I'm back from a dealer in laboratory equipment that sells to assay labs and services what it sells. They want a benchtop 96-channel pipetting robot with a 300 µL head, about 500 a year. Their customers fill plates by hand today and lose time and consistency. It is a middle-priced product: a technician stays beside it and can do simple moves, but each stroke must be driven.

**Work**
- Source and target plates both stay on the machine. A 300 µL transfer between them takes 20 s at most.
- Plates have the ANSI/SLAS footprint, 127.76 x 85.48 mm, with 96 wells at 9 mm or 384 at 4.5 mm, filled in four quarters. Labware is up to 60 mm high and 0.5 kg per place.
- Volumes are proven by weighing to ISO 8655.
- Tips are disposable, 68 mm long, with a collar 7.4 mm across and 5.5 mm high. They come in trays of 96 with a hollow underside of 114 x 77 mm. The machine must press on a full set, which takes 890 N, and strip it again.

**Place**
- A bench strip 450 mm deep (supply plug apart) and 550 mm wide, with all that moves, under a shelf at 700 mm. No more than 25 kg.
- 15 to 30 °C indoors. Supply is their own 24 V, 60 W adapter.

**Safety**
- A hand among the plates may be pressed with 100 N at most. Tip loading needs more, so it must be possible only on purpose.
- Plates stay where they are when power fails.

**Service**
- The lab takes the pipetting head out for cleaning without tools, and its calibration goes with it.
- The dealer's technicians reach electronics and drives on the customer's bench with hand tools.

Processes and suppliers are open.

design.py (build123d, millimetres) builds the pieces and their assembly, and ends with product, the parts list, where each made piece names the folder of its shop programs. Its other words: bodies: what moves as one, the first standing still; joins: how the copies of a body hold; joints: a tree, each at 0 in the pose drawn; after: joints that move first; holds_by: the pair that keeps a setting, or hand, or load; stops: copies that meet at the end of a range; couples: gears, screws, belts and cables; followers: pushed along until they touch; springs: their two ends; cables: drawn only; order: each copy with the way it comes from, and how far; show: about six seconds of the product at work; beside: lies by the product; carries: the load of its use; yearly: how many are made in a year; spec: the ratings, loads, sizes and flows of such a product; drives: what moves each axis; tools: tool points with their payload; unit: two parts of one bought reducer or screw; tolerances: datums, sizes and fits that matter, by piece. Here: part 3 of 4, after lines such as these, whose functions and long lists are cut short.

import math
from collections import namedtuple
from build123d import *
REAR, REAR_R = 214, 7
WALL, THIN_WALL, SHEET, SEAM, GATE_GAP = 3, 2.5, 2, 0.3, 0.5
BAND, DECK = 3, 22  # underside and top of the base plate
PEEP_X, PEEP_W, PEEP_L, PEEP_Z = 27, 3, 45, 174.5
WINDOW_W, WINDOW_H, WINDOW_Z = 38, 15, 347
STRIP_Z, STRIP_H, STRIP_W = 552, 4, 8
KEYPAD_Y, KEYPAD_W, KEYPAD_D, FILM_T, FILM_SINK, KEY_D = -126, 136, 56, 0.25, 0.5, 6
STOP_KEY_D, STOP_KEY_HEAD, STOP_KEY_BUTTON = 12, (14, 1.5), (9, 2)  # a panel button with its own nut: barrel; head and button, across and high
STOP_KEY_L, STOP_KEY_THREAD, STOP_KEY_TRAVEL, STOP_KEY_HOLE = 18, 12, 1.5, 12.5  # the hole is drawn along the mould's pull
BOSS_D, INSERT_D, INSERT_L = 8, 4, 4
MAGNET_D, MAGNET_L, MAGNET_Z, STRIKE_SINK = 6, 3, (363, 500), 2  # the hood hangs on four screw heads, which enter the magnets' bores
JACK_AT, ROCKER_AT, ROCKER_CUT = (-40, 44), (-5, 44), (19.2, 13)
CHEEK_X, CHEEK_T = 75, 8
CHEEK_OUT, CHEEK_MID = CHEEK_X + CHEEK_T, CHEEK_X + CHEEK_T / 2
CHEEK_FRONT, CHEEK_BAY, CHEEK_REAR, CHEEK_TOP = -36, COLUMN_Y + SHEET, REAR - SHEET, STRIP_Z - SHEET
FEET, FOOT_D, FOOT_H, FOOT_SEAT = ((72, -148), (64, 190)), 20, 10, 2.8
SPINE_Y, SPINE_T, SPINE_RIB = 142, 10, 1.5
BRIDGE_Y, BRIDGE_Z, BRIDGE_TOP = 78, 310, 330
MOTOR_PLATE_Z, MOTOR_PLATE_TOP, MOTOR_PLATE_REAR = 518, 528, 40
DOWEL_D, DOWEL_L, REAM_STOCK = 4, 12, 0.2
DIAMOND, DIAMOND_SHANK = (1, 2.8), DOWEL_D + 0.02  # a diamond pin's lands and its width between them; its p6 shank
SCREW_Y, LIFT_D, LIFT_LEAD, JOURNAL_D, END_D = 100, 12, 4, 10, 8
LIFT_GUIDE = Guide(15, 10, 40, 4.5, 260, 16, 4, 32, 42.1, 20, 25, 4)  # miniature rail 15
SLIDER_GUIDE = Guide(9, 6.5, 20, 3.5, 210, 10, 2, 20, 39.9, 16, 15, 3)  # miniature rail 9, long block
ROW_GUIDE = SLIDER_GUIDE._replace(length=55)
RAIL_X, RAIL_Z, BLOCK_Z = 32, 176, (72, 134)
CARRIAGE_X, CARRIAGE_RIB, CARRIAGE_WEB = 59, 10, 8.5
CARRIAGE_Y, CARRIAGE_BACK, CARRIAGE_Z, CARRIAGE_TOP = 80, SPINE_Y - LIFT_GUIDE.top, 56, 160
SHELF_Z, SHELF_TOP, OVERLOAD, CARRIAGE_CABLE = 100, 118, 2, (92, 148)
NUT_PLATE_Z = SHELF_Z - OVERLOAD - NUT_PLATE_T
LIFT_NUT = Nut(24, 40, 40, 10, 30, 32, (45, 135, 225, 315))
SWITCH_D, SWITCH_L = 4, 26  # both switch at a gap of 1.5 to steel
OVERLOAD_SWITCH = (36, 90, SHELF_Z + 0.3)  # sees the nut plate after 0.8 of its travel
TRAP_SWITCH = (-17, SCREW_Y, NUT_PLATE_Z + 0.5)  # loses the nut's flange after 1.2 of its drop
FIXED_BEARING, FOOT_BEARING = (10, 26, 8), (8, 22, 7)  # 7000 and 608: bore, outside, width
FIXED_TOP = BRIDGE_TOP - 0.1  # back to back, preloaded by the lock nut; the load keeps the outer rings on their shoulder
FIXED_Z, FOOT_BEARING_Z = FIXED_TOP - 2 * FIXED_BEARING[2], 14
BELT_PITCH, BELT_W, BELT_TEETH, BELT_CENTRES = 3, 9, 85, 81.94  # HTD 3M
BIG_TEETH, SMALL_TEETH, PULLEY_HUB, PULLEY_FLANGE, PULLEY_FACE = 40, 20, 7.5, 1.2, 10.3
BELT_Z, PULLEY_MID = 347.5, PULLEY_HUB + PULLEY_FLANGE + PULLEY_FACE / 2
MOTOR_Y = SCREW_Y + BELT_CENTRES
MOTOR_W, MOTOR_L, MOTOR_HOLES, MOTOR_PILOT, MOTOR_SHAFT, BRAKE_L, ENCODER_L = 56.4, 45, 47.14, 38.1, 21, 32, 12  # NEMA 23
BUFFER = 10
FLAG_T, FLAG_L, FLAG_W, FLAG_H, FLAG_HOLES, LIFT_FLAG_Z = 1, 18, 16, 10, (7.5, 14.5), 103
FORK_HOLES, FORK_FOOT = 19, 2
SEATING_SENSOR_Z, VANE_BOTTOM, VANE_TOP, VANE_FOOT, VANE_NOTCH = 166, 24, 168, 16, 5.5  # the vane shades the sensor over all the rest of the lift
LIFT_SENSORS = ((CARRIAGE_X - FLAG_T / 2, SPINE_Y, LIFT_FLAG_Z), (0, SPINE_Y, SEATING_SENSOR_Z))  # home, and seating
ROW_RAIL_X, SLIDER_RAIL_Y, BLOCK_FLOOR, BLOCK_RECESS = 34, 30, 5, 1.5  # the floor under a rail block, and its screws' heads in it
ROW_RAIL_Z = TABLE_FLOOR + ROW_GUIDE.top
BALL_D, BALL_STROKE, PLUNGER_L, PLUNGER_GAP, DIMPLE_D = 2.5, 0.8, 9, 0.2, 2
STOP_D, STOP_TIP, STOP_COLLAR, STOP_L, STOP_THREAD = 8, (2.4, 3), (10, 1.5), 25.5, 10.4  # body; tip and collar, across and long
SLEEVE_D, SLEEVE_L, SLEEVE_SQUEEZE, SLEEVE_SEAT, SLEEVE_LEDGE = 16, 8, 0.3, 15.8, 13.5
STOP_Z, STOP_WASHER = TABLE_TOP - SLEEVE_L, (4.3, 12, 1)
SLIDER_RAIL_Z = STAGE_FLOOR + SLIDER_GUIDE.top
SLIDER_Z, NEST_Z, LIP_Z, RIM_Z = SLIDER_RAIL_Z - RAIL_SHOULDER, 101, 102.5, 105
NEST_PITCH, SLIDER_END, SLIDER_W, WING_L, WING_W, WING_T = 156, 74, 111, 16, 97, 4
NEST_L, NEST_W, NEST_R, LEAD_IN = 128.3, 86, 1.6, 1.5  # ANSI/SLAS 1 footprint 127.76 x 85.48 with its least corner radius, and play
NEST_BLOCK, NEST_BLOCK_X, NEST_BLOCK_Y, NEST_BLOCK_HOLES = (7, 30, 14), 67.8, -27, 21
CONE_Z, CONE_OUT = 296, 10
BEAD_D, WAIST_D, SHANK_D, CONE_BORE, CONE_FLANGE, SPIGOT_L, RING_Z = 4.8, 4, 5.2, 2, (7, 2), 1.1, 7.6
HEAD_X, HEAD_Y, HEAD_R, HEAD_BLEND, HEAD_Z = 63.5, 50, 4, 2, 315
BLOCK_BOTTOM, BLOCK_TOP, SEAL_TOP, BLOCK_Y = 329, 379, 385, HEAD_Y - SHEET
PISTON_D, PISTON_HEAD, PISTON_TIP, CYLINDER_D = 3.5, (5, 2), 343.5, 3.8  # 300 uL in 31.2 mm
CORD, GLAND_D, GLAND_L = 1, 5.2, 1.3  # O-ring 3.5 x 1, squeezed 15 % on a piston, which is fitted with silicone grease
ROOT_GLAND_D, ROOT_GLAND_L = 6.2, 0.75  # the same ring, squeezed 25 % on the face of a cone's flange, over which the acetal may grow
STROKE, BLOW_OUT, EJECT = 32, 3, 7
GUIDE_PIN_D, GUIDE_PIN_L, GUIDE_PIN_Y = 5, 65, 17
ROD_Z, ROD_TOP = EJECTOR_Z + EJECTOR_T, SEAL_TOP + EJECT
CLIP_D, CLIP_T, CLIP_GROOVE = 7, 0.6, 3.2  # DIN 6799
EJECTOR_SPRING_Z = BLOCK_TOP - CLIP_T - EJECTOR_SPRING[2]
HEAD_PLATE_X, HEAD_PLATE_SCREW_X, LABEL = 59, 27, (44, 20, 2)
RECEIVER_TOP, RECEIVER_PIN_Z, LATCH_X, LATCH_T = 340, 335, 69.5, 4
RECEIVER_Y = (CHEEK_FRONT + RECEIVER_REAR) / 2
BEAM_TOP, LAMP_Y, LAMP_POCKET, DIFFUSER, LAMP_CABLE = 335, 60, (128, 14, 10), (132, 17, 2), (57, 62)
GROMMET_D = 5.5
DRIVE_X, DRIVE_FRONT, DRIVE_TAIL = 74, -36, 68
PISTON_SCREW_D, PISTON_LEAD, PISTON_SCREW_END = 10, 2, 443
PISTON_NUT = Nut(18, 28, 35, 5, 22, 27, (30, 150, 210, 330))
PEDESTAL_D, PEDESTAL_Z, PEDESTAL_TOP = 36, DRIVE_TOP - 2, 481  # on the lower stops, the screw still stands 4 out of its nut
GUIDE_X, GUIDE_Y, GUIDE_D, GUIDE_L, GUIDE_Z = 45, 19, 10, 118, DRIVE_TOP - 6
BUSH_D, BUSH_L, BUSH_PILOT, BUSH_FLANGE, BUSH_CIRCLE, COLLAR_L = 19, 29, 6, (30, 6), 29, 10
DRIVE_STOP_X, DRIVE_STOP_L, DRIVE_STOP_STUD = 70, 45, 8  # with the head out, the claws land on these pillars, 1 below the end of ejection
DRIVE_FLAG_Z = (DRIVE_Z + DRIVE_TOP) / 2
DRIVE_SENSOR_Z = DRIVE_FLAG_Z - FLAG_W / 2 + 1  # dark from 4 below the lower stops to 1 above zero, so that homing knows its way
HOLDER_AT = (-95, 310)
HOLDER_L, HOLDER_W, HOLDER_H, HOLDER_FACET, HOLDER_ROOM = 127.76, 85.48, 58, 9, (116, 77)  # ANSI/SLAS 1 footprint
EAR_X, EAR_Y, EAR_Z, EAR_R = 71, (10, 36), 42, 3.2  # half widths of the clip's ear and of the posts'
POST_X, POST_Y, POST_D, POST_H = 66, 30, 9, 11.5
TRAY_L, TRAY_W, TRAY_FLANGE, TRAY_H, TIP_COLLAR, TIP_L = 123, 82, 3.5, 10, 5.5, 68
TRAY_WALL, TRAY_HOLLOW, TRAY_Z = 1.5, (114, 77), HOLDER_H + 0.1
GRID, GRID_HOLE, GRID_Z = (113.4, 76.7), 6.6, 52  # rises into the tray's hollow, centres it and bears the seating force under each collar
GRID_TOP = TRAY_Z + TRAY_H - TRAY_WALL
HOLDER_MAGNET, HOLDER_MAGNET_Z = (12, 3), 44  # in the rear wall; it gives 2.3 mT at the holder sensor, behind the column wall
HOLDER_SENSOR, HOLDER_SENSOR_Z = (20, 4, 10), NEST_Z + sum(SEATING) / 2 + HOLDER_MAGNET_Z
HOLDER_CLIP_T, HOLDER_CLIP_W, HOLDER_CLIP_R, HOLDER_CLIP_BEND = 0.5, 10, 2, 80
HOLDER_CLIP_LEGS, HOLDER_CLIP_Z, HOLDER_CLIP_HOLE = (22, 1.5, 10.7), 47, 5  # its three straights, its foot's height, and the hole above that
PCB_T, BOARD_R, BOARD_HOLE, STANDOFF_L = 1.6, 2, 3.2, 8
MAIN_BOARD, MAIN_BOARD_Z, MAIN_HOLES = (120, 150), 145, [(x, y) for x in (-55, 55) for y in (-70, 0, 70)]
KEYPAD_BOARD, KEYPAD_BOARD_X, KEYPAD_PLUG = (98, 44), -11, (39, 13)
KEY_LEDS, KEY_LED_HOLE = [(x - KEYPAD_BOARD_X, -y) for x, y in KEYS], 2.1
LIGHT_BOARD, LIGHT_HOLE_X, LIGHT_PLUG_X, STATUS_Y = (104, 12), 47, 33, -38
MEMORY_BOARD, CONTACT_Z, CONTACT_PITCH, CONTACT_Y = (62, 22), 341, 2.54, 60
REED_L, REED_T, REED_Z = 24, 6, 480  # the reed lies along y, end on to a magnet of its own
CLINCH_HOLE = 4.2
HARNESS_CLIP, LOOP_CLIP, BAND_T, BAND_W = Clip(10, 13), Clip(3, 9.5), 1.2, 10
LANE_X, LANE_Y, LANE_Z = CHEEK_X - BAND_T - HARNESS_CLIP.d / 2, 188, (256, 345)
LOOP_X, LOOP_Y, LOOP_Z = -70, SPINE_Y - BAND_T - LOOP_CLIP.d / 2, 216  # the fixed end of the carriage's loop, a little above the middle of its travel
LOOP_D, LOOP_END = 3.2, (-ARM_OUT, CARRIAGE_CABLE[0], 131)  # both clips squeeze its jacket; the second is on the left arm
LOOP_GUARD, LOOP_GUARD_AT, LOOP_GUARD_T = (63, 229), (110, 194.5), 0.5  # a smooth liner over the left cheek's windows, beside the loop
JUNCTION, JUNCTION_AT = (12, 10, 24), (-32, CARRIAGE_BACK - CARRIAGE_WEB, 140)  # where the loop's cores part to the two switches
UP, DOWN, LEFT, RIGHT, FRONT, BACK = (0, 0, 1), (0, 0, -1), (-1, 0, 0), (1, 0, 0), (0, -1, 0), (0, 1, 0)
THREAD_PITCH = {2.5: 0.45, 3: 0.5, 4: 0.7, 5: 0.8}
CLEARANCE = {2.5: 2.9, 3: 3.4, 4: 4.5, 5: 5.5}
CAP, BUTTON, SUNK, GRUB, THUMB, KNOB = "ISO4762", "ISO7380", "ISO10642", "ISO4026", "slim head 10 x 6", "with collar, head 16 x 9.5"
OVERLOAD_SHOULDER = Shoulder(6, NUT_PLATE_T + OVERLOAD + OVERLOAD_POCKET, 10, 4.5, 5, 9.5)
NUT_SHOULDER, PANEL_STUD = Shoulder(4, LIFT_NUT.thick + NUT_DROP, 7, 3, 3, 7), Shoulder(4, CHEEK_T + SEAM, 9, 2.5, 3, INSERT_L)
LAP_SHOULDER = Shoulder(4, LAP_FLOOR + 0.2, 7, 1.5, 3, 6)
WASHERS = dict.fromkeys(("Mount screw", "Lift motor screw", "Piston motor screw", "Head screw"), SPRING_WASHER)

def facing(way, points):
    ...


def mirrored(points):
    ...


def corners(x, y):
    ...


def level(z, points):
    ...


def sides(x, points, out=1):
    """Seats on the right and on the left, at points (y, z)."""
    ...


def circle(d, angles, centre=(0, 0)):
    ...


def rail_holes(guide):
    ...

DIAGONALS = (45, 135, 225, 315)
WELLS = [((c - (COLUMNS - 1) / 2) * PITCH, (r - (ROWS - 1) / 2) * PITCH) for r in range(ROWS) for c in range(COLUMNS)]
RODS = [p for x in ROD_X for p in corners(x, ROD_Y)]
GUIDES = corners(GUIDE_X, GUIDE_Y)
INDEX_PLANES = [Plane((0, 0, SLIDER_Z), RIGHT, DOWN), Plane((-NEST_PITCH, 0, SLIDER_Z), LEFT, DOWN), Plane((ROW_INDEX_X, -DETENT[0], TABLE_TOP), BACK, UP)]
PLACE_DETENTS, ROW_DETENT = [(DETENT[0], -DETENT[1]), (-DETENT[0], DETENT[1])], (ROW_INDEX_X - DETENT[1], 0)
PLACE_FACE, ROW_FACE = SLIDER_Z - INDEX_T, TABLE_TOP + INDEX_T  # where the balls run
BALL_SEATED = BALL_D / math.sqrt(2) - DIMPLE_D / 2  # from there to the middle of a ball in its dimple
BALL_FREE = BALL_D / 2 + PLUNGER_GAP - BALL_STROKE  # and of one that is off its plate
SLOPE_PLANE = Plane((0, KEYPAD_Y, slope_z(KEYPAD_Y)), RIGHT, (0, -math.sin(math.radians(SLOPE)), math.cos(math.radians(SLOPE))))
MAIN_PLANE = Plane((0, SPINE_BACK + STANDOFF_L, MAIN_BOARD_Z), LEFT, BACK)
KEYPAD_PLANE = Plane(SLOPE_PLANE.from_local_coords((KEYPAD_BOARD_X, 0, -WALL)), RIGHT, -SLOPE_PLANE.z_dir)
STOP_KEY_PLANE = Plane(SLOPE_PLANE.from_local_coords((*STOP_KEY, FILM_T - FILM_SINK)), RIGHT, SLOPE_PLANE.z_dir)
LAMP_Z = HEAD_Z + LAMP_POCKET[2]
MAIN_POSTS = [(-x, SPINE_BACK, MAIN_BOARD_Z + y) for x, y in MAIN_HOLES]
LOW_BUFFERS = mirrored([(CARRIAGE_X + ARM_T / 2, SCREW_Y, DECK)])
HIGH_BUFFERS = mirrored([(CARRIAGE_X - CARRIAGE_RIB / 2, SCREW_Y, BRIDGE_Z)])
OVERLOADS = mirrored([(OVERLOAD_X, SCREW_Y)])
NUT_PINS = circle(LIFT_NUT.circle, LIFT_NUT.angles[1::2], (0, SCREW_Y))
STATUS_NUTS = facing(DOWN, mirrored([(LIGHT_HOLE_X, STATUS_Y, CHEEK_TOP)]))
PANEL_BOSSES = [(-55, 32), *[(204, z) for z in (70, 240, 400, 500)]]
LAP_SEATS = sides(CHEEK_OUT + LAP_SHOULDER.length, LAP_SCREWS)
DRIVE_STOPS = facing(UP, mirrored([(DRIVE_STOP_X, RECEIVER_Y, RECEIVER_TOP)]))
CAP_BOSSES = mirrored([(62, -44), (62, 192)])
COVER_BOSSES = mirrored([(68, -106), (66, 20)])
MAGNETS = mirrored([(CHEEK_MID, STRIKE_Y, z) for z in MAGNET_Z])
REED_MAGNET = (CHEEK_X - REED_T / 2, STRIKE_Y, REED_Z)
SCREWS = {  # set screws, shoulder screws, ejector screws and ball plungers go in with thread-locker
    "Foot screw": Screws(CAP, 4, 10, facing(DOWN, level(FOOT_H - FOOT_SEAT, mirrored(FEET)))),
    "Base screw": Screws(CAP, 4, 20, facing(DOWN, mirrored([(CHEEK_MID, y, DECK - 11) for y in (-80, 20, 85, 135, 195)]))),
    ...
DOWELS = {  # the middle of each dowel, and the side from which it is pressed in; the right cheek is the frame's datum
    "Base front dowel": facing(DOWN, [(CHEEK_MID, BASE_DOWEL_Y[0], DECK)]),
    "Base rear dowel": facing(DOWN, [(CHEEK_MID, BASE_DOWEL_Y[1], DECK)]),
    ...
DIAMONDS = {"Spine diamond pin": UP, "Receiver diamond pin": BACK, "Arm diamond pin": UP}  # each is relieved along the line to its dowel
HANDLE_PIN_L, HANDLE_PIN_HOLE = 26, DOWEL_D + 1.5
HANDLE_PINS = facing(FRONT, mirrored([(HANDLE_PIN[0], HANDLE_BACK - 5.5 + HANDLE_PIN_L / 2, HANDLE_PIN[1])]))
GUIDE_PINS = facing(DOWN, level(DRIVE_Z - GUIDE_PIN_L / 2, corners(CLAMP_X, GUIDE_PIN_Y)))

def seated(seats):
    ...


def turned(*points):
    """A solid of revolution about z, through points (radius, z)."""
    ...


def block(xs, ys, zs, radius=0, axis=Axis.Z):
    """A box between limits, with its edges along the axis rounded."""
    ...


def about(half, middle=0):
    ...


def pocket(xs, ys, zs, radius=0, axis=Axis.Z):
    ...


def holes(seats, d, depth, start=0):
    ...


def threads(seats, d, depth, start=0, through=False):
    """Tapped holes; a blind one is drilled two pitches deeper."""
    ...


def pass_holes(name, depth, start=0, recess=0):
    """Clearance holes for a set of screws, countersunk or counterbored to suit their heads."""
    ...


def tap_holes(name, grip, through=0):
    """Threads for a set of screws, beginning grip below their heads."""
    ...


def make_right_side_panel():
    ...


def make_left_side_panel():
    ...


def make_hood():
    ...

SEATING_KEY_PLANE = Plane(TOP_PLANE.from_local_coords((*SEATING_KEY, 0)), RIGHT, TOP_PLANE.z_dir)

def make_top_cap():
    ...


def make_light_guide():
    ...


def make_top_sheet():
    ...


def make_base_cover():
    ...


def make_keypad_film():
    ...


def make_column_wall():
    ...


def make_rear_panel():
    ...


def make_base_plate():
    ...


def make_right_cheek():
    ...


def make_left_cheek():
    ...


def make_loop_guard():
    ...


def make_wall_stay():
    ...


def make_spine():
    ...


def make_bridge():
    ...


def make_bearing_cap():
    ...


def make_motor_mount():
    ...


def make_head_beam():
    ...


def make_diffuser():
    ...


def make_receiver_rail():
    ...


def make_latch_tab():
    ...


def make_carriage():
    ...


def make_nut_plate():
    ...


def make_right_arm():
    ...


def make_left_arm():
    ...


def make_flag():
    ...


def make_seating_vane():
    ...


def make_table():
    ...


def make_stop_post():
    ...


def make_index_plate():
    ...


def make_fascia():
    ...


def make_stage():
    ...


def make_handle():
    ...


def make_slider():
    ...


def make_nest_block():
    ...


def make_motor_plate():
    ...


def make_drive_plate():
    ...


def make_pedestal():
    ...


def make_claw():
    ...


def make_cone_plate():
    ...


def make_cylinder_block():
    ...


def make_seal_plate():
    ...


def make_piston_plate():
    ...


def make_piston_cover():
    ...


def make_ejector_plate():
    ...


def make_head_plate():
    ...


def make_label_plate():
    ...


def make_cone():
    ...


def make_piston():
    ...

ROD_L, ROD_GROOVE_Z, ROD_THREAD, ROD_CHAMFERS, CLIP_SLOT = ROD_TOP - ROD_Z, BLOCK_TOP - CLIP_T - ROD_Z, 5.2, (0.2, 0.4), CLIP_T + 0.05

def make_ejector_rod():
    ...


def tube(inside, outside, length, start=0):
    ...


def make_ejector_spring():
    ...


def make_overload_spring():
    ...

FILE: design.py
# ---- Tip holder
def make_tip_holder():
    with BuildPart() as holder:
        with BuildSketch() as plan:
            Rectangle(HOLDER_L, HOLDER_W)
            chamfer(plan.vertices().group_by(Axis.X)[0], HOLDER_FACET)
            fillet(plan.vertices().group_by(Axis.X)[-1], EAR_R)
        extrude(amount=HOLDER_H)
        with BuildSketch(Plane.XY.offset(EAR_Z)) as ears:
            add(plan.sketch)
            for half, end in zip(EAR_Y, (Align.MAX, Align.MIN)):
                Rectangle(EAR_X, 2 * half, align=(end, Align.CENTER))
            fillet([v for v in ears.vertices() if round(abs(v.Y), 3) in EAR_Y], EAR_R)
        extrude(amount=HOLDER_H - EAR_Z)
        add(block(about(GRID[0] / 2), about(GRID[1] / 2), (HOLDER_H, GRID_TOP), 3))
        chamfer(holder.edges().group_by(Axis.Z)[-1], LEAD_IN)
        pocket(about(HOLDER_ROOM[0] / 2), about(HOLDER_ROOM[1] / 2), (0, GRID_Z), 8.5)
        holes(facing(UP, level(GRID_TOP, WELLS)), GRID_HOLE, GRID_TOP - GRID_Z)
        threads(facing(UP, [(POST_X, s * POST_Y, HOLDER_H) for s in (1, -1)]), 4, 9)
        tap_holes("Holder clip screw", HOLDER_CLIP_T)
        holes(facing(BACK, [(0, HOLDER_W / 2, HOLDER_MAGNET_Z)]), HOLDER_MAGNET[0] + 0.1, (HOLDER_W - HOLDER_ROOM[1]) / 2)
    return holder.part


POST_STUD, POST_RELIEF = 7, 1.4
POST_HEAD = ((POST_D / 2, 0), (POST_D / 2, 1), (3.3, 1), (3.3, 4), (POST_D / 2, 4), (POST_D / 2, 5.5), (3, POST_H))


def make_locating_post():
    with BuildPart() as post:
        with BuildSketch(Plane.XZ):
            Polygon((0, -POST_STUD), (1.5, -POST_STUD), (2, 0.5 - POST_STUD), (2, -POST_RELIEF), (1.5, -POST_RELIEF), (1.5, 0), *POST_HEAD, (0, POST_H), align=None)
        revolve(axis=Axis.Z)
    return post.part


def make_holder_clip():
    """The outer face of its foot lies on x = 0; it rises along z and hooks over toward +x."""
    radius = HOLDER_CLIP_R + HOLDER_CLIP_T / 2
    with BuildPart() as clip:
        with BuildLine(Plane.XZ) as middle:
            edge = Line((HOLDER_CLIP_T / 2, 0), (HOLDER_CLIP_T / 2, HOLDER_CLIP_LEGS[0]))
            for leg in HOLDER_CLIP_LEGS[1:]:
                edge = JernArc(edge @ 1, edge % 1, radius, -HOLDER_CLIP_BEND)
                edge = Line(edge @ 1, edge @ 1 + (edge % 1) * leg)
        with BuildSketch():
            Rectangle(HOLDER_CLIP_T, HOLDER_CLIP_W, align=(Align.MIN, Align.CENTER))
        sweep(path=middle.wire())
        holes(facing(LEFT, [(0, 0, HOLDER_CLIP_HOLE)]), CLEARANCE[3], HOLDER_CLIP_T)
    return clip.part


def make_tip_tray():
    with BuildPart() as tray:
        add(block(about(TRAY_L / 2), about(TRAY_W / 2), (0, TRAY_FLANGE), 4))
        add(block(*[about(size / 2 + TRAY_WALL) for size in TRAY_HOLLOW], (0, TRAY_H), 4))
        pocket(*[about(size / 2) for size in TRAY_HOLLOW], (0, TRAY_H - TRAY_WALL), 3)
        for s in (1, -1):  # grips, with the notch that marks the middle
            with BuildSketch(Plane.XZ.offset(s * (TRAY_W / 2 - 2.5))) as grip:
                for x in (1, -1):
                    Polygon(*[(x * a, TRAY_H + b) for a, b in ((0.3, -1), (49.5, -1), (49.5, TIP_COLLAR), (3.5, TIP_COLLAR))][::x], align=None)
                fillet([v for v in grip.vertices().group_by(Axis.Y)[-1] if abs(v.X) > TRAY_L / 4], 4)
            extrude(amount=0.7, both=True)
        holes(facing(UP, level(TRAY_H, WELLS)), 6.2, TRAY_WALL)
    return tray.part


def make_tip():
    """300 uL tip; its collar's seat lies on z = 0. Its mouth squeezes the cone's ring by 15 %, and its throat grips the bead."""
    end = TIP_COLLAR - TIP_L
    return turned((0.25, end), (0.5, end), (2.7, -38), (3, 0), (3.7, 0), (3.7, TIP_COLLAR), (2.8, TIP_COLLAR),
                  (GLAND_D / 2, 5), (GLAND_D / 2, 2.5), (BEAD_D / 2, -2.5), (2.3, -38))


# ---- Boards
def make_board(size, hole_places, d=BOARD_HOLE):
    with BuildPart() as board:
        with BuildSketch():
            RectangleRounded(*size, BOARD_R)
            with Locations(*hole_places):
                Circle(d / 2, mode=Mode.SUBTRACT)
        extrude(amount=PCB_T)
    return board.part


def make_main_board():
    return make_board(MAIN_BOARD, MAIN_HOLES)


def make_keypad_board():
    return make_board(KEYPAD_BOARD, KEY_LEDS, KEY_LED_HOLE)


def make_light_board():
    return make_board(LIGHT_BOARD, mirrored([(LIGHT_HOLE_X, 0)]))


def make_memory_board():
    return make_board(MEMORY_BOARD, mirrored([(HEAD_PLATE_SCREW_X, 0)]))


# ---- Bought parts
def make_screw(kind, d, length):
    r, tip = d / 2, 0.12 * d
    head = {CAP: [({3: 2.75, 4: 3.5, 5: 4.25}.get(d), 0), ({3: 2.75, 4: 3.5, 5: 4.25}.get(d), d), (0, d)],
            BUTTON: [(0.95 * d, 0), (0.95 * d, 0.1 * d), (0.75 * d, 0.38 * d), (0.4 * d, 0.55 * d), (0, 0.55 * d)],
            SUNK: [(1.12 * d, 0), (0, 0)], GRUB: [(0, 0)], THUMB: [(5, 0), (5, 5.5), (4.5, 6), (0, 6)],
            KNOB: [(4, 0), (4, 6), (8, 6), (8, 9), (7.5, 9.5), (0, 9.5)]}[kind]
    with BuildPart() as screw:
        add(turned((0, -length), (r - tip, -length), (r, tip - length), (r, -0.62 * d if kind == SUNK else 0), *head))
        if kind not in (THUMB, KNOB):
            with BuildSketch(Plane.XY.offset(head[-1][1])):
                RegularPolygon({CAP: 0.4, GRUB: 0.25}.get(kind, 0.32) * d, 6, major_radius=False)
            extrude(amount=-0.4 * d, mode=Mode.SUBTRACT)
    return screw.part


def make_pin(d, length):
    r = d / 2
    return turned((0, 0), (r - 0.4, 0), (r, 0.4), (r, length - 0.4), (r - 0.4, length), (0, length))


def make_diamond_pin():
    """Its upper half is relieved along x, and bears with two lands."""
    r, (land, width) = DOWEL_D / 2, DIAMOND
    with BuildPart() as pin:
        add(make_pin(DOWEL_D, DOWEL_L))
        with BuildSketch(Plane.XY.offset(DOWEL_L / 2)):
            Circle(DOWEL_D)
            Polygon((width / 2, 0), (land / 2, r), (-land / 2, r), (-width / 2, 0), (-land / 2, -r), (land / 2, -r), align=None, mode=Mode.SUBTRACT)
        extrude(amount=DOWEL_L / 2, mode=Mode.SUBTRACT)
        add(make_pin(DIAMOND_SHANK, DOWEL_L / 2))
    return pin.part


def make_shoulder_screw(d, length, head, height, stud, stud_length):
    """The head bears on z = 0; shoulder and thread point down."""
    r, end = d / 2 - 0.01, -length - stud_length
    with BuildPart() as screw:
        add(turned((0, end), (stud / 2, end), (stud / 2, -length), (r, -length), (r, 0), (head / 2, 0), (head / 2, height), (0, height)))
        with BuildSketch(Plane.XY.offset(height)):
            RegularPolygon(d / 4, 6, major_radius=False)
        extrude(amount=-height / 2, mode=Mode.SUBTRACT)
    return screw.part


def make_p_clip(clip):
    """Drawn closed: the legs lie on z = 0 with the screw at +x, and the cable runs along y."""
    with BuildPart() as band:
        with BuildSketch(Plane.XZ):
            Rectangle(clip.reach + 5, 2 * BAND_T, align=(Align.MIN, Align.MIN))
            with Locations((0, clip.d / 2 + BAND_T)):
                Circle(clip.d / 2 + BAND_T)
                Circle(clip.d / 2, mode=Mode.SUBTRACT)
        extrude(amount=BAND_W / 2, both=True)
        holes(facing(DOWN, [(clip.reach, 0, 0)]), 4.4, 2 * BAND_T)
    return band.part


def rail_body(guide, length, play=0):
    w, h = guide.width / 2 + play, guide.height
    half = [(w, -play), (w, 0.45 * h), (0.84 * w, 0.58 * h), (0.84 * w, 0.68 * h), (w, 0.8 * h), (w, h + play)]
    with BuildPart() as bar:
        with BuildSketch(Plane.YZ):
            Polygon(*half, *[(-y, z) for y, z in half[::-1]], align=None)
        extrude(amount=length / 2, both=True)
    return bar.part


def make_rail(guide):
    seats = facing(UP, [(x, 0, guide.height) for x in rail_holes(guide)])
    with BuildPart() as rail:
        add(rail_body(guide, guide.length))
        holes(seats, 6, guide.sink)
        holes(seats, 3.5, guide.height)
    return rail.part


def make_rail_block(guide):
    with BuildPart() as piece:
        add(block(about(guide.block_l / 2 - 6), about(guide.block_w / 2), (guide.gap, guide.top)))
        add(block(about(guide.block_l / 2), about(guide.block_w / 2 - 0.4), (guide.gap, guide.top - 0.5)))  # end caps
        add(rail_body(guide, guide.block_l, 0.08), mode=Mode.SUBTRACT)
        holes(facing(UP, level(guide.top, corners(guide.holes_along / 2, guide.holes_across / 2))), 3, guide.thread)
    return piece.part


def make_ball_nut(nut, screw, hole):
    """The flange's seat lies on z = 0, with the body above it."""
    with BuildPart() as piece:
        add(tube(screw + 0.1, nut.flange, nut.thick, -nut.thick))
        add(block(about(nut.flange), about(nut.flats / 2), about(nut.length)), mode=Mode.INTERSECT)
        add(tube(screw + 0.1, nut.body - 0.02, nut.length - nut.thick))
        holes(facing(UP, level(0, circle(nut.circle, nut.angles))), hole, nut.thick)
    return piece.part


LIFT_SCREW_TOP, LOCK_NUT_L = BELT_Z + PULLEY_MID, 8


def make_lift_screw():
    r, journal, end, neck = LIFT_D / 2, JOURNAL_D / 2, END_D / 2, BRIDGE_TOP + LOCK_NUT_L + 2
    shoulder = FOOT_BEARING_Z + FOOT_BEARING[2]
    with BuildPart() as screw:
        add(turned((0, FOOT_BEARING_Z - 1), (end - 0.5, FOOT_BEARING_Z - 1), (end, FOOT_BEARING_Z - 0.5), (end, shoulder), (journal, shoulder),
                   (journal, CARRIAGE_Z), (r, CARRIAGE_Z), (r, FIXED_Z), (journal, FIXED_Z), (journal, neck), (end, neck), (end, LIFT_SCREW_TOP), (0, LIFT_SCREW_TOP)))
        pocket((end - 0.5, r), about(r), (neck + 6, LIFT_SCREW_TOP))  # flat for the pulley
    return screw.part


def make_motor(bore, brake=0):
    """NEMA 23 stepper: the flange lies on z = 0, with the body, the brake if it has one, and the encoder below."""
    with BuildPart() as motor:
        for start, length, cut in ((0, 10, 3), (10, MOTOR_L - 22, 6), (MOTOR_L - 12, 12 + brake, 4)):
            with BuildSketch(Plane.XY.offset(-start)) as plan:
                Rectangle(MOTOR_W, MOTOR_W)
                chamfer(plan.vertices(), cut)
            extrude(amount=-length)
        add(tube(0, MOTOR_PILOT, 1.6))
        add(tube(0, 42, ENCODER_L, -MOTOR_L - brake - ENCODER_L))
        holes(facing(UP, [(0, 0, 1.6)]), bore + 0.1, MOTOR_L + brake + 10)
        holes(facing(UP, [(0, 0, -12)]), 34.5, MOTOR_L - 24)
        holes(facing(UP, level(0, corners(MOTOR_HOLES / 2, MOTOR_HOLES / 2))), 4, 8)
    return motor.part


def make_rotor(d, length, brake=0, flat=False):
    with BuildPart() as rotor:
        add(tube(0, d, MOTOR_L + brake + 8 + length, -MOTOR_L - brake - 8))
        add(tube(0, 34, MOTOR_L - 24.2, 12.1 - MOTOR_L))
        if flat:
            pocket((d / 2 - 0.5, d), about(d), (3, length))
    return rotor.part


def make_pulley(teeth, hub, screw, phase, flanges):
    """HTD 3M pulley: the hub's end lies on z = 0. With one flange, the belt slides on over the hub."""
    tip = teeth * BELT_PITCH / (2 * math.pi) - 0.38
    with BuildPart() as pulley:
        with BuildSketch(Plane.XY.offset(PULLEY_HUB + PULLEY_FLANGE)):
            Circle(tip)
            with PolarLocations(tip - 0.3, teeth, phase):
                Circle(1, mode=Mode.SUBTRACT)
        extrude(amount=PULLEY_FACE)
        for z in (PULLEY_HUB + PULLEY_FLANGE + PULLEY_FACE, PULLEY_HUB)[:flanges]:
            add(tube(0, 2 * tip + 4.6, PULLEY_FLANGE, z))
        add(tube(0, hub, PULLEY_HUB + PULLEY_FLANGE))
        add(tube(0, END_D, 2 * PULLEY_MID), mode=Mode.SUBTRACT)
        holes([((hub / 2, 0, PULLEY_HUB / 2), RIGHT), ((0, hub / 2, PULLEY_HUB / 2), BACK)], screw, hub / 2)
    return pulley.part


BIG_R, SMALL_R = (n * BELT_PITCH / (2 * math.pi) for n in (BIG_TEETH, SMALL_TEETH))
BELT_LEAN = math.asin((BIG_R - SMALL_R) / BELT_CENTRES)
BELT_RUN = BELT_CENTRES * math.cos(BELT_LEAN)


def belt_point(s, out):
    """The point s along the belt from the far side of the large pulley, and out from its pitch line; the small pulley lies at +y."""
    length, wrap = BELT_TEETH * BELT_PITCH, BIG_R * (math.pi / 2 + BELT_LEAN)
    s %= length
    side, s = (1, s) if s <= length / 2 else (-1, length - s)
    run = min(max(s - wrap, 0), BELT_RUN)
    angle = min(s, wrap) / BIG_R + max(s - wrap - BELT_RUN, 0) / SMALL_R
    r = BIG_R + (SMALL_R - BIG_R) * run / BELT_RUN + out
    return side * r * math.sin(angle), BELT_CENTRES * run / BELT_RUN - r * math.cos(angle)


def make_belt():
    tooth = ((-1, -0.38), (-0.55, -1.35), (0.55, -1.35), (1, -0.38))
    wrap, length = BIG_R * (math.pi / 2 + BELT_LEAN), BELT_TEETH * BELT_PITCH
    with BuildPart() as belt:
        with BuildSketch():
            with BuildLine():
                ThreePointArc(*[belt_point(s, 0.8) for s in (-wrap, 0, wrap)])
                ThreePointArc(*[belt_point(s, 0.8) for s in (wrap + BELT_RUN, length / 2, -wrap - BELT_RUN)])
                for s in (1, -1):
                    Line(belt_point(s * wrap, 0.8), belt_point(s * (wrap + BELT_RUN), 0.8))
            make_face()
            Polygon(*[belt_point(k * BELT_PITCH + along, out) for k in range(BELT_TEETH) for along, out in tooth], align=None, mode=Mode.SUBTRACT)
        extrude(amount=BELT_W / 2, both=True)
    return belt.part


def make_bush():
    """The flange's face lies on z = 0, with the pilot above and the body below."""
    r, end = BUSH_D / 2 - 0.01, BUSH_PILOT - BUSH_L
    with BuildPart() as bush:
        add(block(about(BUSH_FLANGE[0] / 2), about(BUSH_FLANGE[0] / 2), (-BUSH_FLANGE[1], 0), 4))
        add(turned((0, end), (r, end), (r, BUSH_PILOT - 0.5), (r - 0.5, BUSH_PILOT), (0, BUSH_PILOT)))
        holes(facing(UP, [(0, 0, BUSH_PILOT)]), GUIDE_D + 0.02, BUSH_L)
        holes(facing(UP, level(0, circle(BUSH_CIRCLE, DIAGONALS))), CLEARANCE[4], BUSH_FLANGE[1])
    return bush.part


def make_guide_rod():
    r = GUIDE_D / 2 - 0.01
    return turned((0, 13), (2.5, 13), (2.5, 0), (r - 0.5, 0), (r, 0.5), (r, GUIDE_L - 0.5), (r - 0.5, GUIDE_L), (0, GUIDE_L))


def make_collar():
    with BuildPart() as collar:
        add(tube(GUIDE_D - 0.02, 22, COLLAR_L))
        pocket((0, 11), about(0.6), (0, COLLAR_L))
    return collar.part


def make_e_clip():
    with BuildPart() as clip:
        add(tube(CLIP_GROOVE, CLIP_D, CLIP_T))
        pocket(about(1.35), (0, CLIP_D), (0, CLIP_T))
    return clip.part


def make_plunger():
    """The nose lies on z = 0, with the body below."""
    with BuildPart() as body:
        add(tube(0, 4, PLUNGER_L, -PLUNGER_L))
        holes(facing(UP, [(0, 0, 0)]), BALL_D + 0.05, 2.6)
        pocket(about(2), about(0.3), (-PLUNGER_L, 0.7 - PLUNGER_L))
    return body.part


def make_fork_sensor():
    with BuildPart() as sensor:
        add(block(about(13), about(3.5), (0, FORK_FOOT), 3))
        add(block(about(6.3), about(3.5), (0, 12)))
        pocket(about(2.5), about(4), (4, 12))
        holes(facing(UP, mirrored([(FORK_HOLES / 2, 0, FORK_FOOT)])), 3.3, FORK_FOOT)
    return sensor.part


def make_hood_switch():
    with BuildPart() as switch:
        add(block((CHEEK_X - REED_T, CHEEK_X), (CHEEK_FRONT, CHEEK_FRONT + REED_L), (REED_Z - 10.5, REED_Z + 3.5), 1, Axis.X))
        pass_holes("Hood switch screw", REED_T)
    return switch.part


def make_contact_block():
    with BuildPart() as piece:
        add(block(about(16), about(5, CONTACT_Y), (BEAM_TOP, BEAM_TOP + 10), 2))
        with Locations(*seated(facing(BACK, [((k - 1.5) * CONTACT_PITCH, HEAD_Y + PCB_T, CONTACT_Z) for k in range(4)]))):
            add(tube(0, 1.4, 4))
        pass_holes("Contact block screw", 10)
    return piece.part


def make_junction():
    x, y, z = JUNCTION_AT
    with BuildPart() as piece:
        add(block(about(JUNCTION[0] / 2, x), (y - JUNCTION[1], y), about(JUNCTION[2] / 2, z), 2, Axis.Y))
        pass_holes("Junction screw", JUNCTION[1])
    return piece.part


def make_standoff(d, flats, length, stud):
    with BuildPart() as post:
        with BuildSketch():
            RegularPolygon(flats / 2, 6, major_radius=False)
        extrude(amount=length)
        add(tube(0, d, stud, -stud))
        holes(facing(UP, [(0, 0, length)]), d, stud)
    return post.part


def make_panel_nut(d, flats, thick):
    with BuildPart() as nut:
        with BuildSketch():
            RegularPolygon(flats / 2, 6, major_radius=False)
            Circle(d / 2, mode=Mode.SUBTRACT)
        extrude(amount=thick)
    return nut.part


def make_stop_key():
    """The head lies on z = 0, with the barrel below; the leads leave its potted end."""
    r, (head, top), bore, floor = STOP_KEY_D / 2, STOP_KEY_HEAD, STOP_KEY_BUTTON[0] / 2 + 0.1, -1 - STOP_KEY_TRAVEL
    return turned((0, -STOP_KEY_L), (r - 1, -STOP_KEY_L), (r - 1, -STOP_KEY_THREAD), (r, -STOP_KEY_THREAD), (r, 0), (head / 2, 0), (head / 2, top - 0.8),
                  (head / 2 - 0.8, top), (bore, top), (bore, floor), (0, floor))


def make_stop_button():
    with BuildPart() as button:
        add(tube(0, STOP_KEY_BUTTON[0], 1 + STOP_KEY_HEAD[1] + STOP_KEY_BUTTON[1], -1))
        fillet(button.edges().sort_by(Axis.Z)[-1], 0.6)
    return button.part


def make_rocker_switch():
    """The rim lies on z = 0; two spring catches reach behind the panel."""
    x, y = ROCKER_CUT[0] / 2 - 0.1, ROCKER_CUT[1] / 2 - 0.1
    with BuildPart() as switch:
        add(block(about(10.5), about(7.5), (0, 2), 1))
        with BuildSketch(Plane.XZ):
            half = [(x, 0), (x, -SHEET), (x + 0.5, -SHEET), (x, -6), (x, -12.5)]
            Polygon(*half[::-1], (8, 0), (8, 4.5), (0, 3), (-8, 2.5), (-8, 0), *[(-a, b) for a, b in half], align=None)
        extrude(amount=y, both=True)
        for at in (0, 7):
            add(block(about(0.4, at), about(2.4), (-20, -12)))
    return switch.part


def rings(bore, outside, width):
    """A ball bearing's inner and outer ring."""
    split = bore + 0.32 * (outside - bore)
    return tube(bore, split, width), tube(split + 0.1, outside, width)


if __name__ == "__main__":
    def at(x=0, y=0, z=0):
        return Location((x, y, z))

    def screws(name):
        rise, screw = at(z=WASHERS[name][2] if name in WASHERS else 0), make_screw(*SCREWS[name][:3])
        return [place * rise * screw for place in seated(SCREWS[name].seats)]

    def washers(name):
        washer = tube(*WASHERS[name])
        return [place * washer for place in seated(SCREWS[name].seats)]

    def dowels(name):
        return [place * at(z=-DOWEL_L / 2) * dowel for place in seated(DOWELS[name])]

    def diamonds(name):
        return [Plane(point, DIAMONDS[name], way).location * at(z=-DOWEL_L / 2) * diamond for point, way in DOWELS[name]]

    def half_turn(y=0):
        return at(0, 2 * y) * Rot(0, 0, 180)

    HERE, FLIP, diamond = at(), Rot(180, 0, 0), make_diamond_pin()
    dowel, insert, o_ring = make_pin(DOWEL_D, DOWEL_L), tube(3, INSERT_D, INSERT_L, -INSERT_L), Torus((PISTON_D + CORD) / 2, CORD / 2)
    foot = turned((2.15, FOOT_H), (2.15, FOOT_H - FOOT_SEAT), (4.5, FOOT_H - FOOT_SEAT), (4.5, 0), (8.5, 0), (FOOT_D / 2, FOOT_H))
    buffer = turned((0, -8), (2, -8), (2, 0), (5, 0), (5, BUFFER), (0, BUFFER))
    socket = turned((0, -13), (3.25, -13), (3.25, -8), (4, -8), (4, 0), (5, 0), (5, 2), (2.85, 2), (2.85, -7), (1, -7), (1, 1), (0, 1))
    grommet = turned((1.6, LAMP_Z - BEAM_TOP), (GROMMET_D / 2, LAMP_Z - BEAM_TOP), (GROMMET_D / 2, 0), (4, 0), (4, 1.5), (1.6, 1.5))
    fixed_inner, fixed_outer = rings(*FIXED_BEARING)
    foot_inner, foot_outer = rings(*FOOT_BEARING)
    lift_rail, lift_block = make_rail(LIFT_GUIDE), make_rail_block(LIFT_GUIDE)
    slider_rail, row_rail, slider_block, index_plate = make_rail(SLIDER_GUIDE), make_rail(ROW_GUIDE), make_rail_block(SLIDER_GUIDE), make_index_plate()
    cone, piston, rod, clip, rod_spring = make_cone(), make_piston(), make_ejector_rod(), make_e_clip(), make_ejector_spring()
    receiver, tab, claw, head_plate, nest_block = make_receiver_rail(), make_latch_tab(), make_claw(), make_head_plate(), make_nest_block()
    flag, fork, light_board, plunger, ball = make_flag(), make_fork_sensor(), make_light_board(), make_plunger(), Sphere(BALL_D / 2)
    bush, guide_rod, collar, standoff, overload_spring = make_bush(), make_guide_rod(), make_collar(), make_standoff(3, 5.5, STANDOFF_L, 6), make_overload_spring()
    overload_screw, nut_screw, panel_stud = make_shoulder_screw(*OVERLOAD_SHOULDER), make_shoulder_screw(*NUT_SHOULDER), make_shoulder_screw(*PANEL_STUD)
    lap_screw, drive_stop, loop_clip = make_shoulder_screw(*LAP_SHOULDER), make_standoff(4, 7, DRIVE_STOP_L, DRIVE_STOP_STUD), make_p_clip(LOOP_CLIP)
    holder_sensor = block(about(HOLDER_SENSOR[0] / 2), (0, HOLDER_SENSOR[1]), about(HOLDER_SENSOR[2] / 2), 1, Axis.Y)
    proximity, magnet, harness_clip = tube(0, SWITCH_D, SWITCH_L), tube(0, MAGNET_D, MAGNET_L), make_p_clip(HARNESS_CLIP)
    clinch_nut = turned((1.5, -0.9), (CLINCH_HOLE / 2, -0.9), (CLINCH_HOLE / 2, 0), (3.15, 0), (3.15, 1.5), (1.5, 1.5))
    labware_sensor = block(about(5), (0, 5), about(PEEP_L / 2 + 5), 1, Axis.Y)
    handle_pin, guide_pin = make_pin(DOWEL_D, HANDLE_PIN_L), make_pin(GUIDE_PIN_D, GUIDE_PIN_L)
    HOLDER, post, tip = at(*HOLDER_AT), make_locating_post(), make_tip()
    assembly = Compound(children=[
        HERE * make_base_plate(),  # Base plate-1
        *[at(x, y) * foot for x, y in mirrored(FEET)],  # Foot
        HERE * make_right_cheek(),  # Right cheek-1
        HERE * make_left_cheek(),  # Left cheek-1
        HERE * make_wall_stay(),  # Wall stay-1
        HERE * make_spine(),  # Spine-1
        HERE * make_bridge(),  # Bridge-1
        HERE * make_head_beam(),  # Head beam-1
        *[place * receiver for place in (HERE, half_turn(RECEIVER_Y))],  # Receiver rail
        *[place * drive_stop for place in seated(DRIVE_STOPS)],  # Drive stop
        *[Plane((s * LATCH_X, CHEEK_FRONT, RECEIVER_PIN_Z), RIGHT, FRONT).location * tab for s in (1, -1)],  # Latch tab
        HERE * make_right_side_panel(),  # Right side panel-1
        HERE * make_left_side_panel(),  # Left side panel-1
        HERE * make_hood(),  # Hood-1
        HERE * make_top_cap(),  # Top cap-1
        HERE * make_light_guide(),  # Light guide-1
        HERE * make_top_sheet(),  # Top sheet-1
        HERE * make_base_cover(),  # Base cover-1
        SLOPE_PLANE.offset(-FILM_SINK).location * make_keypad_film(),  # Keypad film-1

        STOP_KEY_PLANE.location * make_stop_key(),  # Stop key-1
        STOP_KEY_PLANE.location * make_stop_button(),  # Stop key button-1
        STOP_KEY_PLANE.offset(FILM_SINK - FILM_T - WALL).location * FLIP * make_panel_nut(STOP_KEY_D, 14, 3),  # Stop key nut-1
        SEATING_KEY_PLANE.location * make_stop_key(),  # Seating key-1
        SEATING_KEY_PLANE.location * make_stop_button(),  # Seating key button-1
        SEATING_KEY_PLANE.offset(-THIN_WALL).location * FLIP * make_panel_nut(STOP_KEY_D, 14, 3),  # Seating key nut-1
        HERE * make_column_wall(),  # Column wall-1
        HERE * make_rear_panel(),  # Rear panel-1
        at(0, LAMP_Y, HEAD_Z) * make_diffuser(),  # Diffuser-1
        *[place * grommet for place in seated([((*LAMP_CABLE, BEAM_TOP), UP), ((CARRIAGE_RIB - CARRIAGE_X, *CARRIAGE_CABLE), RIGHT)])],  # Cable bush
        *[Plane(point, BACK, way).location * harness_clip for point, way in sides(CHEEK_X, [(LANE_Y, z) for z in LANE_Z], -1)],  # Harness clip
        Plane((LOOP_X, SPINE_Y, LOOP_Z), RIGHT, FRONT).location * loop_clip,  # Loop clip-1
        Plane(LOOP_END, BACK, LEFT).location * loop_clip,  # Loop clip-2
        Plane((-CHEEK_X, *LOOP_GUARD_AT), BACK, RIGHT).location * make_loop_guard(),  # Loop guard-1
        *[place * clinch_nut for place in seated(STATUS_NUTS)],  # Status light nut
        *[place * insert for place in seated(sides(CHEEK_OUT, PANEL_BOSSES, -1))],  # Side panel insert
        *[place * panel_stud for place in seated(sides(CHEEK_OUT - PANEL_STUD.length, PANEL_BOSSES, -1))],  # Side panel stud
        *[place * lap_screw for place in seated(LAP_SEATS)],  # Lap screw
        *[place * insert for place in seated(facing(DOWN, level(STRIP_Z, CAP_BOSSES)))],  # Top cap insert
        *[place * insert for place in seated(facing(DOWN, level(DECK, COVER_BOSSES)))],  # Base cover insert
        *[place * FLIP * magnet for place in seated(facing(BACK, [*MAGNETS, REED_MAGNET]))],  # Hood magnet
        *[Plane((s * RAIL_X, SPINE_Y, RAIL_Z), UP, FRONT).location * lift_rail for s in (1, -1)],  # Lift rail
        *[Plane((s * RAIL_X, SPINE_Y, z), UP, FRONT).location * lift_block for s in (1, -1) for z in BLOCK_Z],  # Lift block
        HERE * make_carriage(),  # Carriage-1
        HERE * make_right_arm(),  # Right arm-1
        HERE * make_left_arm(),  # Left arm-1
        HERE * make_nut_plate(),  # Nut plate-1
        *[at(x, y, SHELF_Z - OVERLOAD) * overload_spring for x, y in OVERLOADS],  # Overload spring
        *[at(x, y, NUT_PLATE_Z) * FLIP * overload_screw for x, y in OVERLOADS],  # Overload shoulder screw
        *[at(x, y, NUT_PLATE_Z - NUT_SHOULDER.length) * FLIP * nut_screw for x, y in NUT_PINS],  # Nut shoulder screw
        at(*OVERLOAD_SWITCH) * proximity,  # Overload switch-1
        at(*TRAP_SWITCH) * proximity,  # Trap switch-1
        HERE * make_junction(),  # Switch junction-1
        at(0, SCREW_Y) * make_lift_screw(),  # Lift ball screw-1
        at(0, SCREW_Y, NUT_PLATE_Z) * make_ball_nut(LIFT_NUT, LIFT_D, CLEARANCE[4]),  # Lift ball nut-1
        *[at(0, SCREW_Y, FIXED_Z + k * FIXED_BEARING[2]) * fixed_inner for k in (0, 1)],  # Fixed bearing inner ring
        *[at(0, SCREW_Y, FIXED_Z + k * FIXED_BEARING[2]) * fixed_outer for k in (0, 1)],  # Fixed bearing outer ring
        at(0, SCREW_Y, FOOT_BEARING_Z) * foot_inner,  # Foot bearing inner ring-1
        at(0, SCREW_Y, FOOT_BEARING_Z) * foot_outer,  # Foot bearing outer ring-1
        at(0, SCREW_Y, BRIDGE_TOP) * make_bearing_cap(),  # Bearing cap-1
        at(0, SCREW_Y, FIXED_TOP) * turned((5, 0), (7.5, 0), (7.5, 1), (9, 1), (9, LOCK_NUT_L), (5, LOCK_NUT_L)),  # Lock nut-1
        at(0, SCREW_Y, BELT_Z + PULLEY_MID) * FLIP * make_pulley(BIG_TEETH, 28, 4, 0, flanges=1),  # Screw pulley-1
        at(0, MOTOR_Y, BELT_Z - PULLEY_MID) * make_pulley(SMALL_TEETH, 14, 3, 180 / SMALL_TEETH, flanges=2),  # Motor pulley-1
        at(0, SCREW_Y, BELT_Z) * make_belt(),  # Belt-1
        HERE * make_motor_mount(),  # Motor mount-1
        at(0, MOTOR_Y, BRIDGE_TOP) * make_motor(END_D, BRAKE_L),  # Lift motor-1
        at(0, MOTOR_Y, BRIDGE_TOP) * make_rotor(END_D, MOTOR_SHAFT, BRAKE_L, flat=True),  # Lift motor rotor-1
        *[place * buffer for place in seated(facing(UP, LOW_BUFFERS) + facing(DOWN, HIGH_BUFFERS))],  # Buffer
        Plane((CARRIAGE_X, CARRIAGE_BACK, LIFT_FLAG_Z), RIGHT, BACK).location * flag,  # Flag-1
        Plane((CARRIAGE_X, DRIVE_TAIL, DRIVE_FLAG_Z), BACK, RIGHT).location * flag,  # Flag-2
        Plane((FLAG_T / 2, CARRIAGE_BACK, VANE_TOP), RIGHT, BACK).location * make_seating_vane(),  # Seating vane-1
        Plane(LIFT_SENSORS[0], RIGHT, FRONT).location * fork,  # Home sensor-1
        Plane(LIFT_SENSORS[1], RIGHT, FRONT).location * fork,  # Seating sensor-1
        Plane((CHEEK_X, DRIVE_TAIL - FLAG_T / 2, DRIVE_SENSOR_Z), BACK, LEFT).location * fork,  # Home sensor-2
        HERE * make_table(),  # Table-1
        HERE * make_fascia(),  # Fascia-1
        HERE * make_stage(),  # Stage-1
        *[Plane((s * ROW_RAIL_X, 0, ROW_RAIL_Z), BACK, DOWN).location * row_rail for s in (1, -1)],  # Row rail
        *[Plane((s * ROW_RAIL_X, 0, ROW_RAIL_Z), BACK, DOWN).location * slider_block for s in (1, -1)],  # Row block
        at(z=STOP_Z) * make_stop_post(),  # Stop post-1
        at(z=STOP_Z) * tube(STOP_D, SLEEVE_D, SLEEVE_L),  # Stop sleeve-1
        at(z=STOP_Z - STOP_WASHER[2]) * tube(*STOP_WASHER),  # Stop post washer-1
        *[plane.location * index_plate for plane in INDEX_PLANES],  # Index plate
        at(*PLACE_DETENTS[0], PLACE_FACE - PLUNGER_GAP) * plunger,  # Ball plunger-1
        at(*PLACE_DETENTS[1], PLACE_FACE - PLUNGER_GAP) * plunger,  # Ball plunger-2
        at(*ROW_DETENT, ROW_FACE + PLUNGER_GAP) * FLIP * plunger,  # Ball plunger-3
        at(*PLACE_DETENTS[0], PLACE_FACE - BALL_SEATED) * ball,  # Plunger ball-1
        at(*PLACE_DETENTS[1], PLACE_FACE - BALL_FREE) * ball,  # Plunger ball-2
        at(*ROW_DETENT, ROW_FACE + BALL_SEATED) * ball,  # Plunger ball-3
        HERE * make_handle(),  # Handle-1
        *[place * at(z=-HANDLE_PIN_L / 2) * handle_pin for place in seated(HANDLE_PINS)],  # Handle pin
        *[at(0, s * SLIDER_RAIL_Y, SLIDER_RAIL_Z) * FLIP * slider_block for s in (1, -1)],  # Slider block
        *[at(-NEST_PITCH / 2, s * SLIDER_RAIL_Y, SLIDER_RAIL_Z) * FLIP * slider_rail for s in (1, -1)],  # Slider rail
        HERE * make_slider(),  # Slider-1
        *[at(s * NEST_BLOCK_X, NEST_BLOCK_Y, NEST_Z) * nest_block for s in (1, -1)],  # Nest block
        HERE * make_motor_plate(),  # Motor plate-1
        at(0, 0, MOTOR_PLATE_TOP) * FLIP * make_motor(PISTON_SCREW_D),  # Piston motor-1
        at(0, 0, MOTOR_PLATE_TOP) * FLIP * make_rotor(PISTON_SCREW_D, MOTOR_PLATE_TOP - PISTON_SCREW_END),  # Piston ball screw-1
        at(0, 0, PEDESTAL_TOP) * FLIP * make_ball_nut(PISTON_NUT, PISTON_SCREW_D, 4),  # Piston ball nut-1
        at(0, 0, PEDESTAL_Z) * make_pedestal(),  # Pedestal-1
        HERE * make_drive_plate(),  # Drive plate-1
        *[place * claw for place in (HERE, half_turn())],  # Claw
        *[at(x, y, MOTOR_PLATE_Z) * bush for x, y in GUIDES],  # Ball bush
        *[at(x, y, GUIDE_Z) * guide_rod for x, y in GUIDES],  # Guide rod
        *[at(x, y, MOTOR_PLATE_Z + BUSH_PILOT - BUSH_L - STROKE - COLLAR_L) * collar for x, y in GUIDES[::3]],  # Stop collar
        HERE * make_cone_plate(),  # Cone plate-1
        HERE * make_cylinder_block(),  # Cylinder block-1
        HERE * make_seal_plate(),  # Seal plate-1
        HERE * make_piston_plate(),  # Piston plate-1
        HERE * make_piston_cover(),  # Piston cover-1
        HERE * make_ejector_plate(),  # Ejector plate-1
        *[place * head_plate for place in (HERE, half_turn())],  # Head plate
        Plane((0, -HEAD_Y, WINDOW_Z), RIGHT, FRONT).location * make_label_plate(),  # Label plate-1
        *[at(x, y, CONE_Z) * cone for x, y in WELLS],  # Cone
        *[at(x, y, PISTON_TIP) * piston for x, y in WELLS],  # Piston
        *[at(x, y, BLOCK_TOP - GLAND_L / 2) * o_ring for x, y in WELLS],  # Piston seal
        *[at(x, y, BLOCK_BOTTOM + ROOT_GLAND_L / 2) * o_ring for x, y in WELLS],  # Cone seal
        *[at(x, y, CONE_Z + RING_Z + GLAND_L / 2) * o_ring for x, y in WELLS],  # Tip seal
        *[place * at(z=-GUIDE_PIN_L / 2) * guide_pin for place in seated(GUIDE_PINS)],  # Guide pin
        *[at(x, y, ROD_Z) * rod for x, y in RODS],  # Ejector rod
        *[at(x, y, ROD_Z + ROD_GROOVE_Z) * clip for x, y in RODS],  # Ejector clip
        *[at(x, y, EJECTOR_SPRING_Z) * rod_spring for x, y in RODS],  # Ejector spring
        MAIN_PLANE.location * make_main_board(),  # Main board-1
        *[place * standoff for place in seated(facing(BACK, MAIN_POSTS))],  # Standoff
        KEYPAD_PLANE.location * make_keypad_board(),  # Keypad board-1
        at(0, LAMP_Y, LAMP_Z) * FLIP * light_board,  # Light board-1
        at(0, STATUS_Y, STRIP_Z) * light_board,  # Light board-2
        Plane((0, HEAD_Y, WINDOW_Z), LEFT, BACK).location * make_memory_board(),  # Memory board-1
        HERE * make_contact_block(),  # Contact block-1
        HERE * make_hood_switch(),  # Hood switch-1
        *[at(s * PEEP_X, CHEEK_BAY, PEEP_Z) * labware_sensor for s in (1, -1)],  # Labware sensor
        at(0, CHEEK_BAY, HOLDER_SENSOR_Z) * holder_sensor,  # Holder sensor-1
        Plane((JACK_AT[0], REAR, JACK_AT[1]), RIGHT, BACK).location * socket,  # Supply socket-1
        Plane((JACK_AT[0], CHEEK_REAR, JACK_AT[1]), RIGHT, FRONT).location * make_panel_nut(8, 13, 4),  # Socket nut-1
        Plane((ROCKER_AT[0], REAR, ROCKER_AT[1]), RIGHT, BACK).location * make_rocker_switch(),  # Power switch-1
        HOLDER * make_tip_holder(),  # Tip holder-1
        HOLDER * Plane((0, HOLDER_W / 2, HOLDER_MAGNET_Z), RIGHT, FRONT).location * tube(0, *HOLDER_MAGNET),  # Holder magnet-1
        *[HOLDER * at(POST_X, s * POST_Y, HOLDER_H) * post for s in (1, -1)],  # Locating post
        HOLDER * at(-EAR_X - HOLDER_CLIP_T, 0, HOLDER_CLIP_Z) * make_holder_clip(),  # Holder clip-1
        *[HOLDER * screw for screw in screws("Holder clip screw")],  # Holder clip screw
        HOLDER * at(z=TRAY_Z) * make_tip_tray(),  # Tip tray-1
        *[HOLDER * at(x, y, TRAY_Z + TRAY_H) * tip for x, y in WELLS],  # Tip
        *dowels("Base front dowel"),  # Base front dowel
        *dowels("Base rear dowel"),  # Base rear dowel
        *dowels("Spine dowel"),  # Spine dowel
        *dowels("Bridge dowel"),  # Bridge dowel
        *dowels("Beam dowel"),  # Beam dowel
        *dowels("Motor plate dowel"),  # Motor plate dowel
        *dowels("Receiver dowel"),  # Receiver dowel
        *dowels("Arm dowel"),  # Arm dowel
        *dowels("Cone plate dowel"),  # Cone plate dowel
        *dowels("Seal plate dowel"),  # Seal plate dowel
        *diamonds("Spine diamond pin"),  # Spine diamond pin
        *diamonds("Receiver diamond pin"),  # Receiver diamond pin
        *diamonds("Arm diamond pin"),  # Arm diamond pin
        *screws("Foot screw"),  # Foot screw
        *screws("Base screw"),  # Base screw
        *screws("Stay screw"),  # Stay screw
        *screws("Cheek screw"),  # Cheek screw
        *screws("Receiver screw"),  # Receiver screw
        *screws("Lift rail screw"),  # Lift rail screw
        *screws("Carriage screw"),  # Carriage screw
        *screws("Overload switch screw"),  # Overload switch screw
        *screws("Trap switch screw"),  # Trap switch screw
        *screws("Bearing cap screw"),  # Bearing cap screw
        *screws("Mount screw"),  # Mount screw
        *screws("Lift motor screw"),  # Lift motor screw
        *screws("Screw pulley set screw"),  # Screw pulley set screw
        *screws("Motor pulley set screw"),  # Motor pulley set screw
        *screws("Arm screw"),  # Arm screw
        *screws("Table screw"),  # Table screw
        *screws("Fascia screw"),  # Fascia screw
        *screws("Stage screw"),  # Stage screw
        *screws("Slider rail screw"),  # Slider rail screw
        *screws("Row block screw"),  # Row block screw
        *screws("Row rail screw"),  # Row rail screw
        *screws("Slider index screw"),  # Slider index screw
        *screws("Row index screw"),  # Row index screw
        *screws("Stop post screw"),  # Stop post screw
        *screws("Nest block screw"),  # Nest block screw
        *screws("Lift flag screw"),  # Lift flag screw
        *screws("Vane screw"),  # Vane screw
        *screws("Junction screw"),  # Junction screw
        *screws("Piston flag screw"),  # Piston flag screw
        *screws("Lift sensor screw"),  # Lift sensor screw
        *screws("Piston sensor screw"),  # Piston sensor screw
        *screws("Hood switch screw"),  # Hood switch screw
        *screws("Bush screw"),  # Bush screw
        *screws("Piston motor screw"),  # Piston motor screw
        *screws("Guide rod screw"),  # Guide rod screw
        *screws("Pedestal screw"),  # Pedestal screw
        *screws("Claw screw"),  # Claw screw
        *screws("Coupling thumb screw"),  # Coupling thumb screw
        *screws("Latch thumb screw"),  # Latch thumb screw
        *screws("Head screw"),  # Head screw
        *screws("Piston cover screw"),  # Piston cover screw
        *screws("Ejector screw"),  # Ejector screw
        *screws("Head plate screw"),  # Head plate screw
        *screws("Memory board screw"),  # Memory board screw
        *screws("Contact block screw"),  # Contact block screw
        *screws("Work light screw"),  # Work light screw
        *screws("Status light screw"),  # Status light screw
        *screws("Main board screw"),  # Main board screw
        *screws("Top sheet screw"),  # Top sheet screw
        *screws("Top cap screw"),  # Top cap screw
        *screws("Base cover screw"),  # Base cover screw
        *screws("Column wall screw"),  # Column wall screw
        *screws("Rear panel screw"),  # Rear panel screw
        *screws("Hood strike screw"),  # Hood strike screw
        *screws("Harness clip screw"),  # Harness clip screw
        *screws("Loop clip screw"),  # Loop clip screw
        *washers("Mount screw"),  # Mount washer
        *washers("Lift motor screw"),  # Lift motor washer
        *washers("Piston motor screw"),  # Piston motor washer
        *washers("Head screw"),  # Head washer
    ])


# ---- The product
def copies(name, count=None):
    count = count or (len(SCREWS[name].seats) if name in SCREWS else len(DOWELS[name]))
    return [f"{name}-{k + 1}" for k in range(count)]


def made(name, material, finish, **more):
    return {name: {"folder": name.lower().replace(" ", "_"), "material": material, "finish": finish, **more}}


def bought(name, kind, material=None, finish=None, grams=None, threads=None, **more):
    given = {"material": material, "finish": finish, "grams": grams, "threads": threads}
    return {name: {"bought": kind, **{key: value for key, value in given.items() if value}, **more}}


def thread(d, start, end, male=False, pitch=None):
    return {"male": male, "d": d, "pitch": pitch or THREAD_PITCH[d], "from": start, "to": end}


def upright_threads(d, points, z0, z1):
    return [thread(d, (x, y, z0), (x, y, z1)) for x, y in points]


def block_threads(guide):
    return upright_threads(3, corners(guide.holes_along / 2, guide.holes_across / 2), guide.top, guide.top - guide.thread)


def hub_threads(d, hub):
    z = PULLEY_HUB / 2
    return [thread(d, (END_D / 2, 0, z), (hub / 2, 0, z)), thread(d, (0, END_D / 2, z), (0, hub / 2, z))]


def screw_piece(name):
    kind, d, length, _ = SCREWS[name]
    if kind in (THUMB, KNOB):
        return bought(name, f"knurled thumb screw M{d} x {length}, {kind}", "stainless steel 303", "stainless steel", 9.3 if kind == KNOB else 5,
                      [thread(d, (0, 0, 0), (0, 0, -length), True)])
    material = "stainless steel" if name in STAINLESS_SCREWS else None
    return bought(name, f"{kind} M{d}x{length}", material, material)


def shoulder_piece(name, size, material, finish, grams):
    return bought(name, f"shoulder screw {size.d} x {size.length:g}, M{size.stud} x {size.stud_length}", material, finish, grams,
                  [thread(size.stud, (0, 0, -size.length), (0, 0, -size.length - size.stud_length), True)])


def standoff_piece(name, d, length, stud, material, finish, grams):
    return bought(name, f"hexagon standoff M{d} x {length}, male and female", material, finish, grams,
                  [thread(d, (0, 0, 0), (0, 0, -stud), True), thread(d, (0, 0, length), (0, 0, length - stud))])


def washer_of(name):
    return name.replace("screw", "washer")
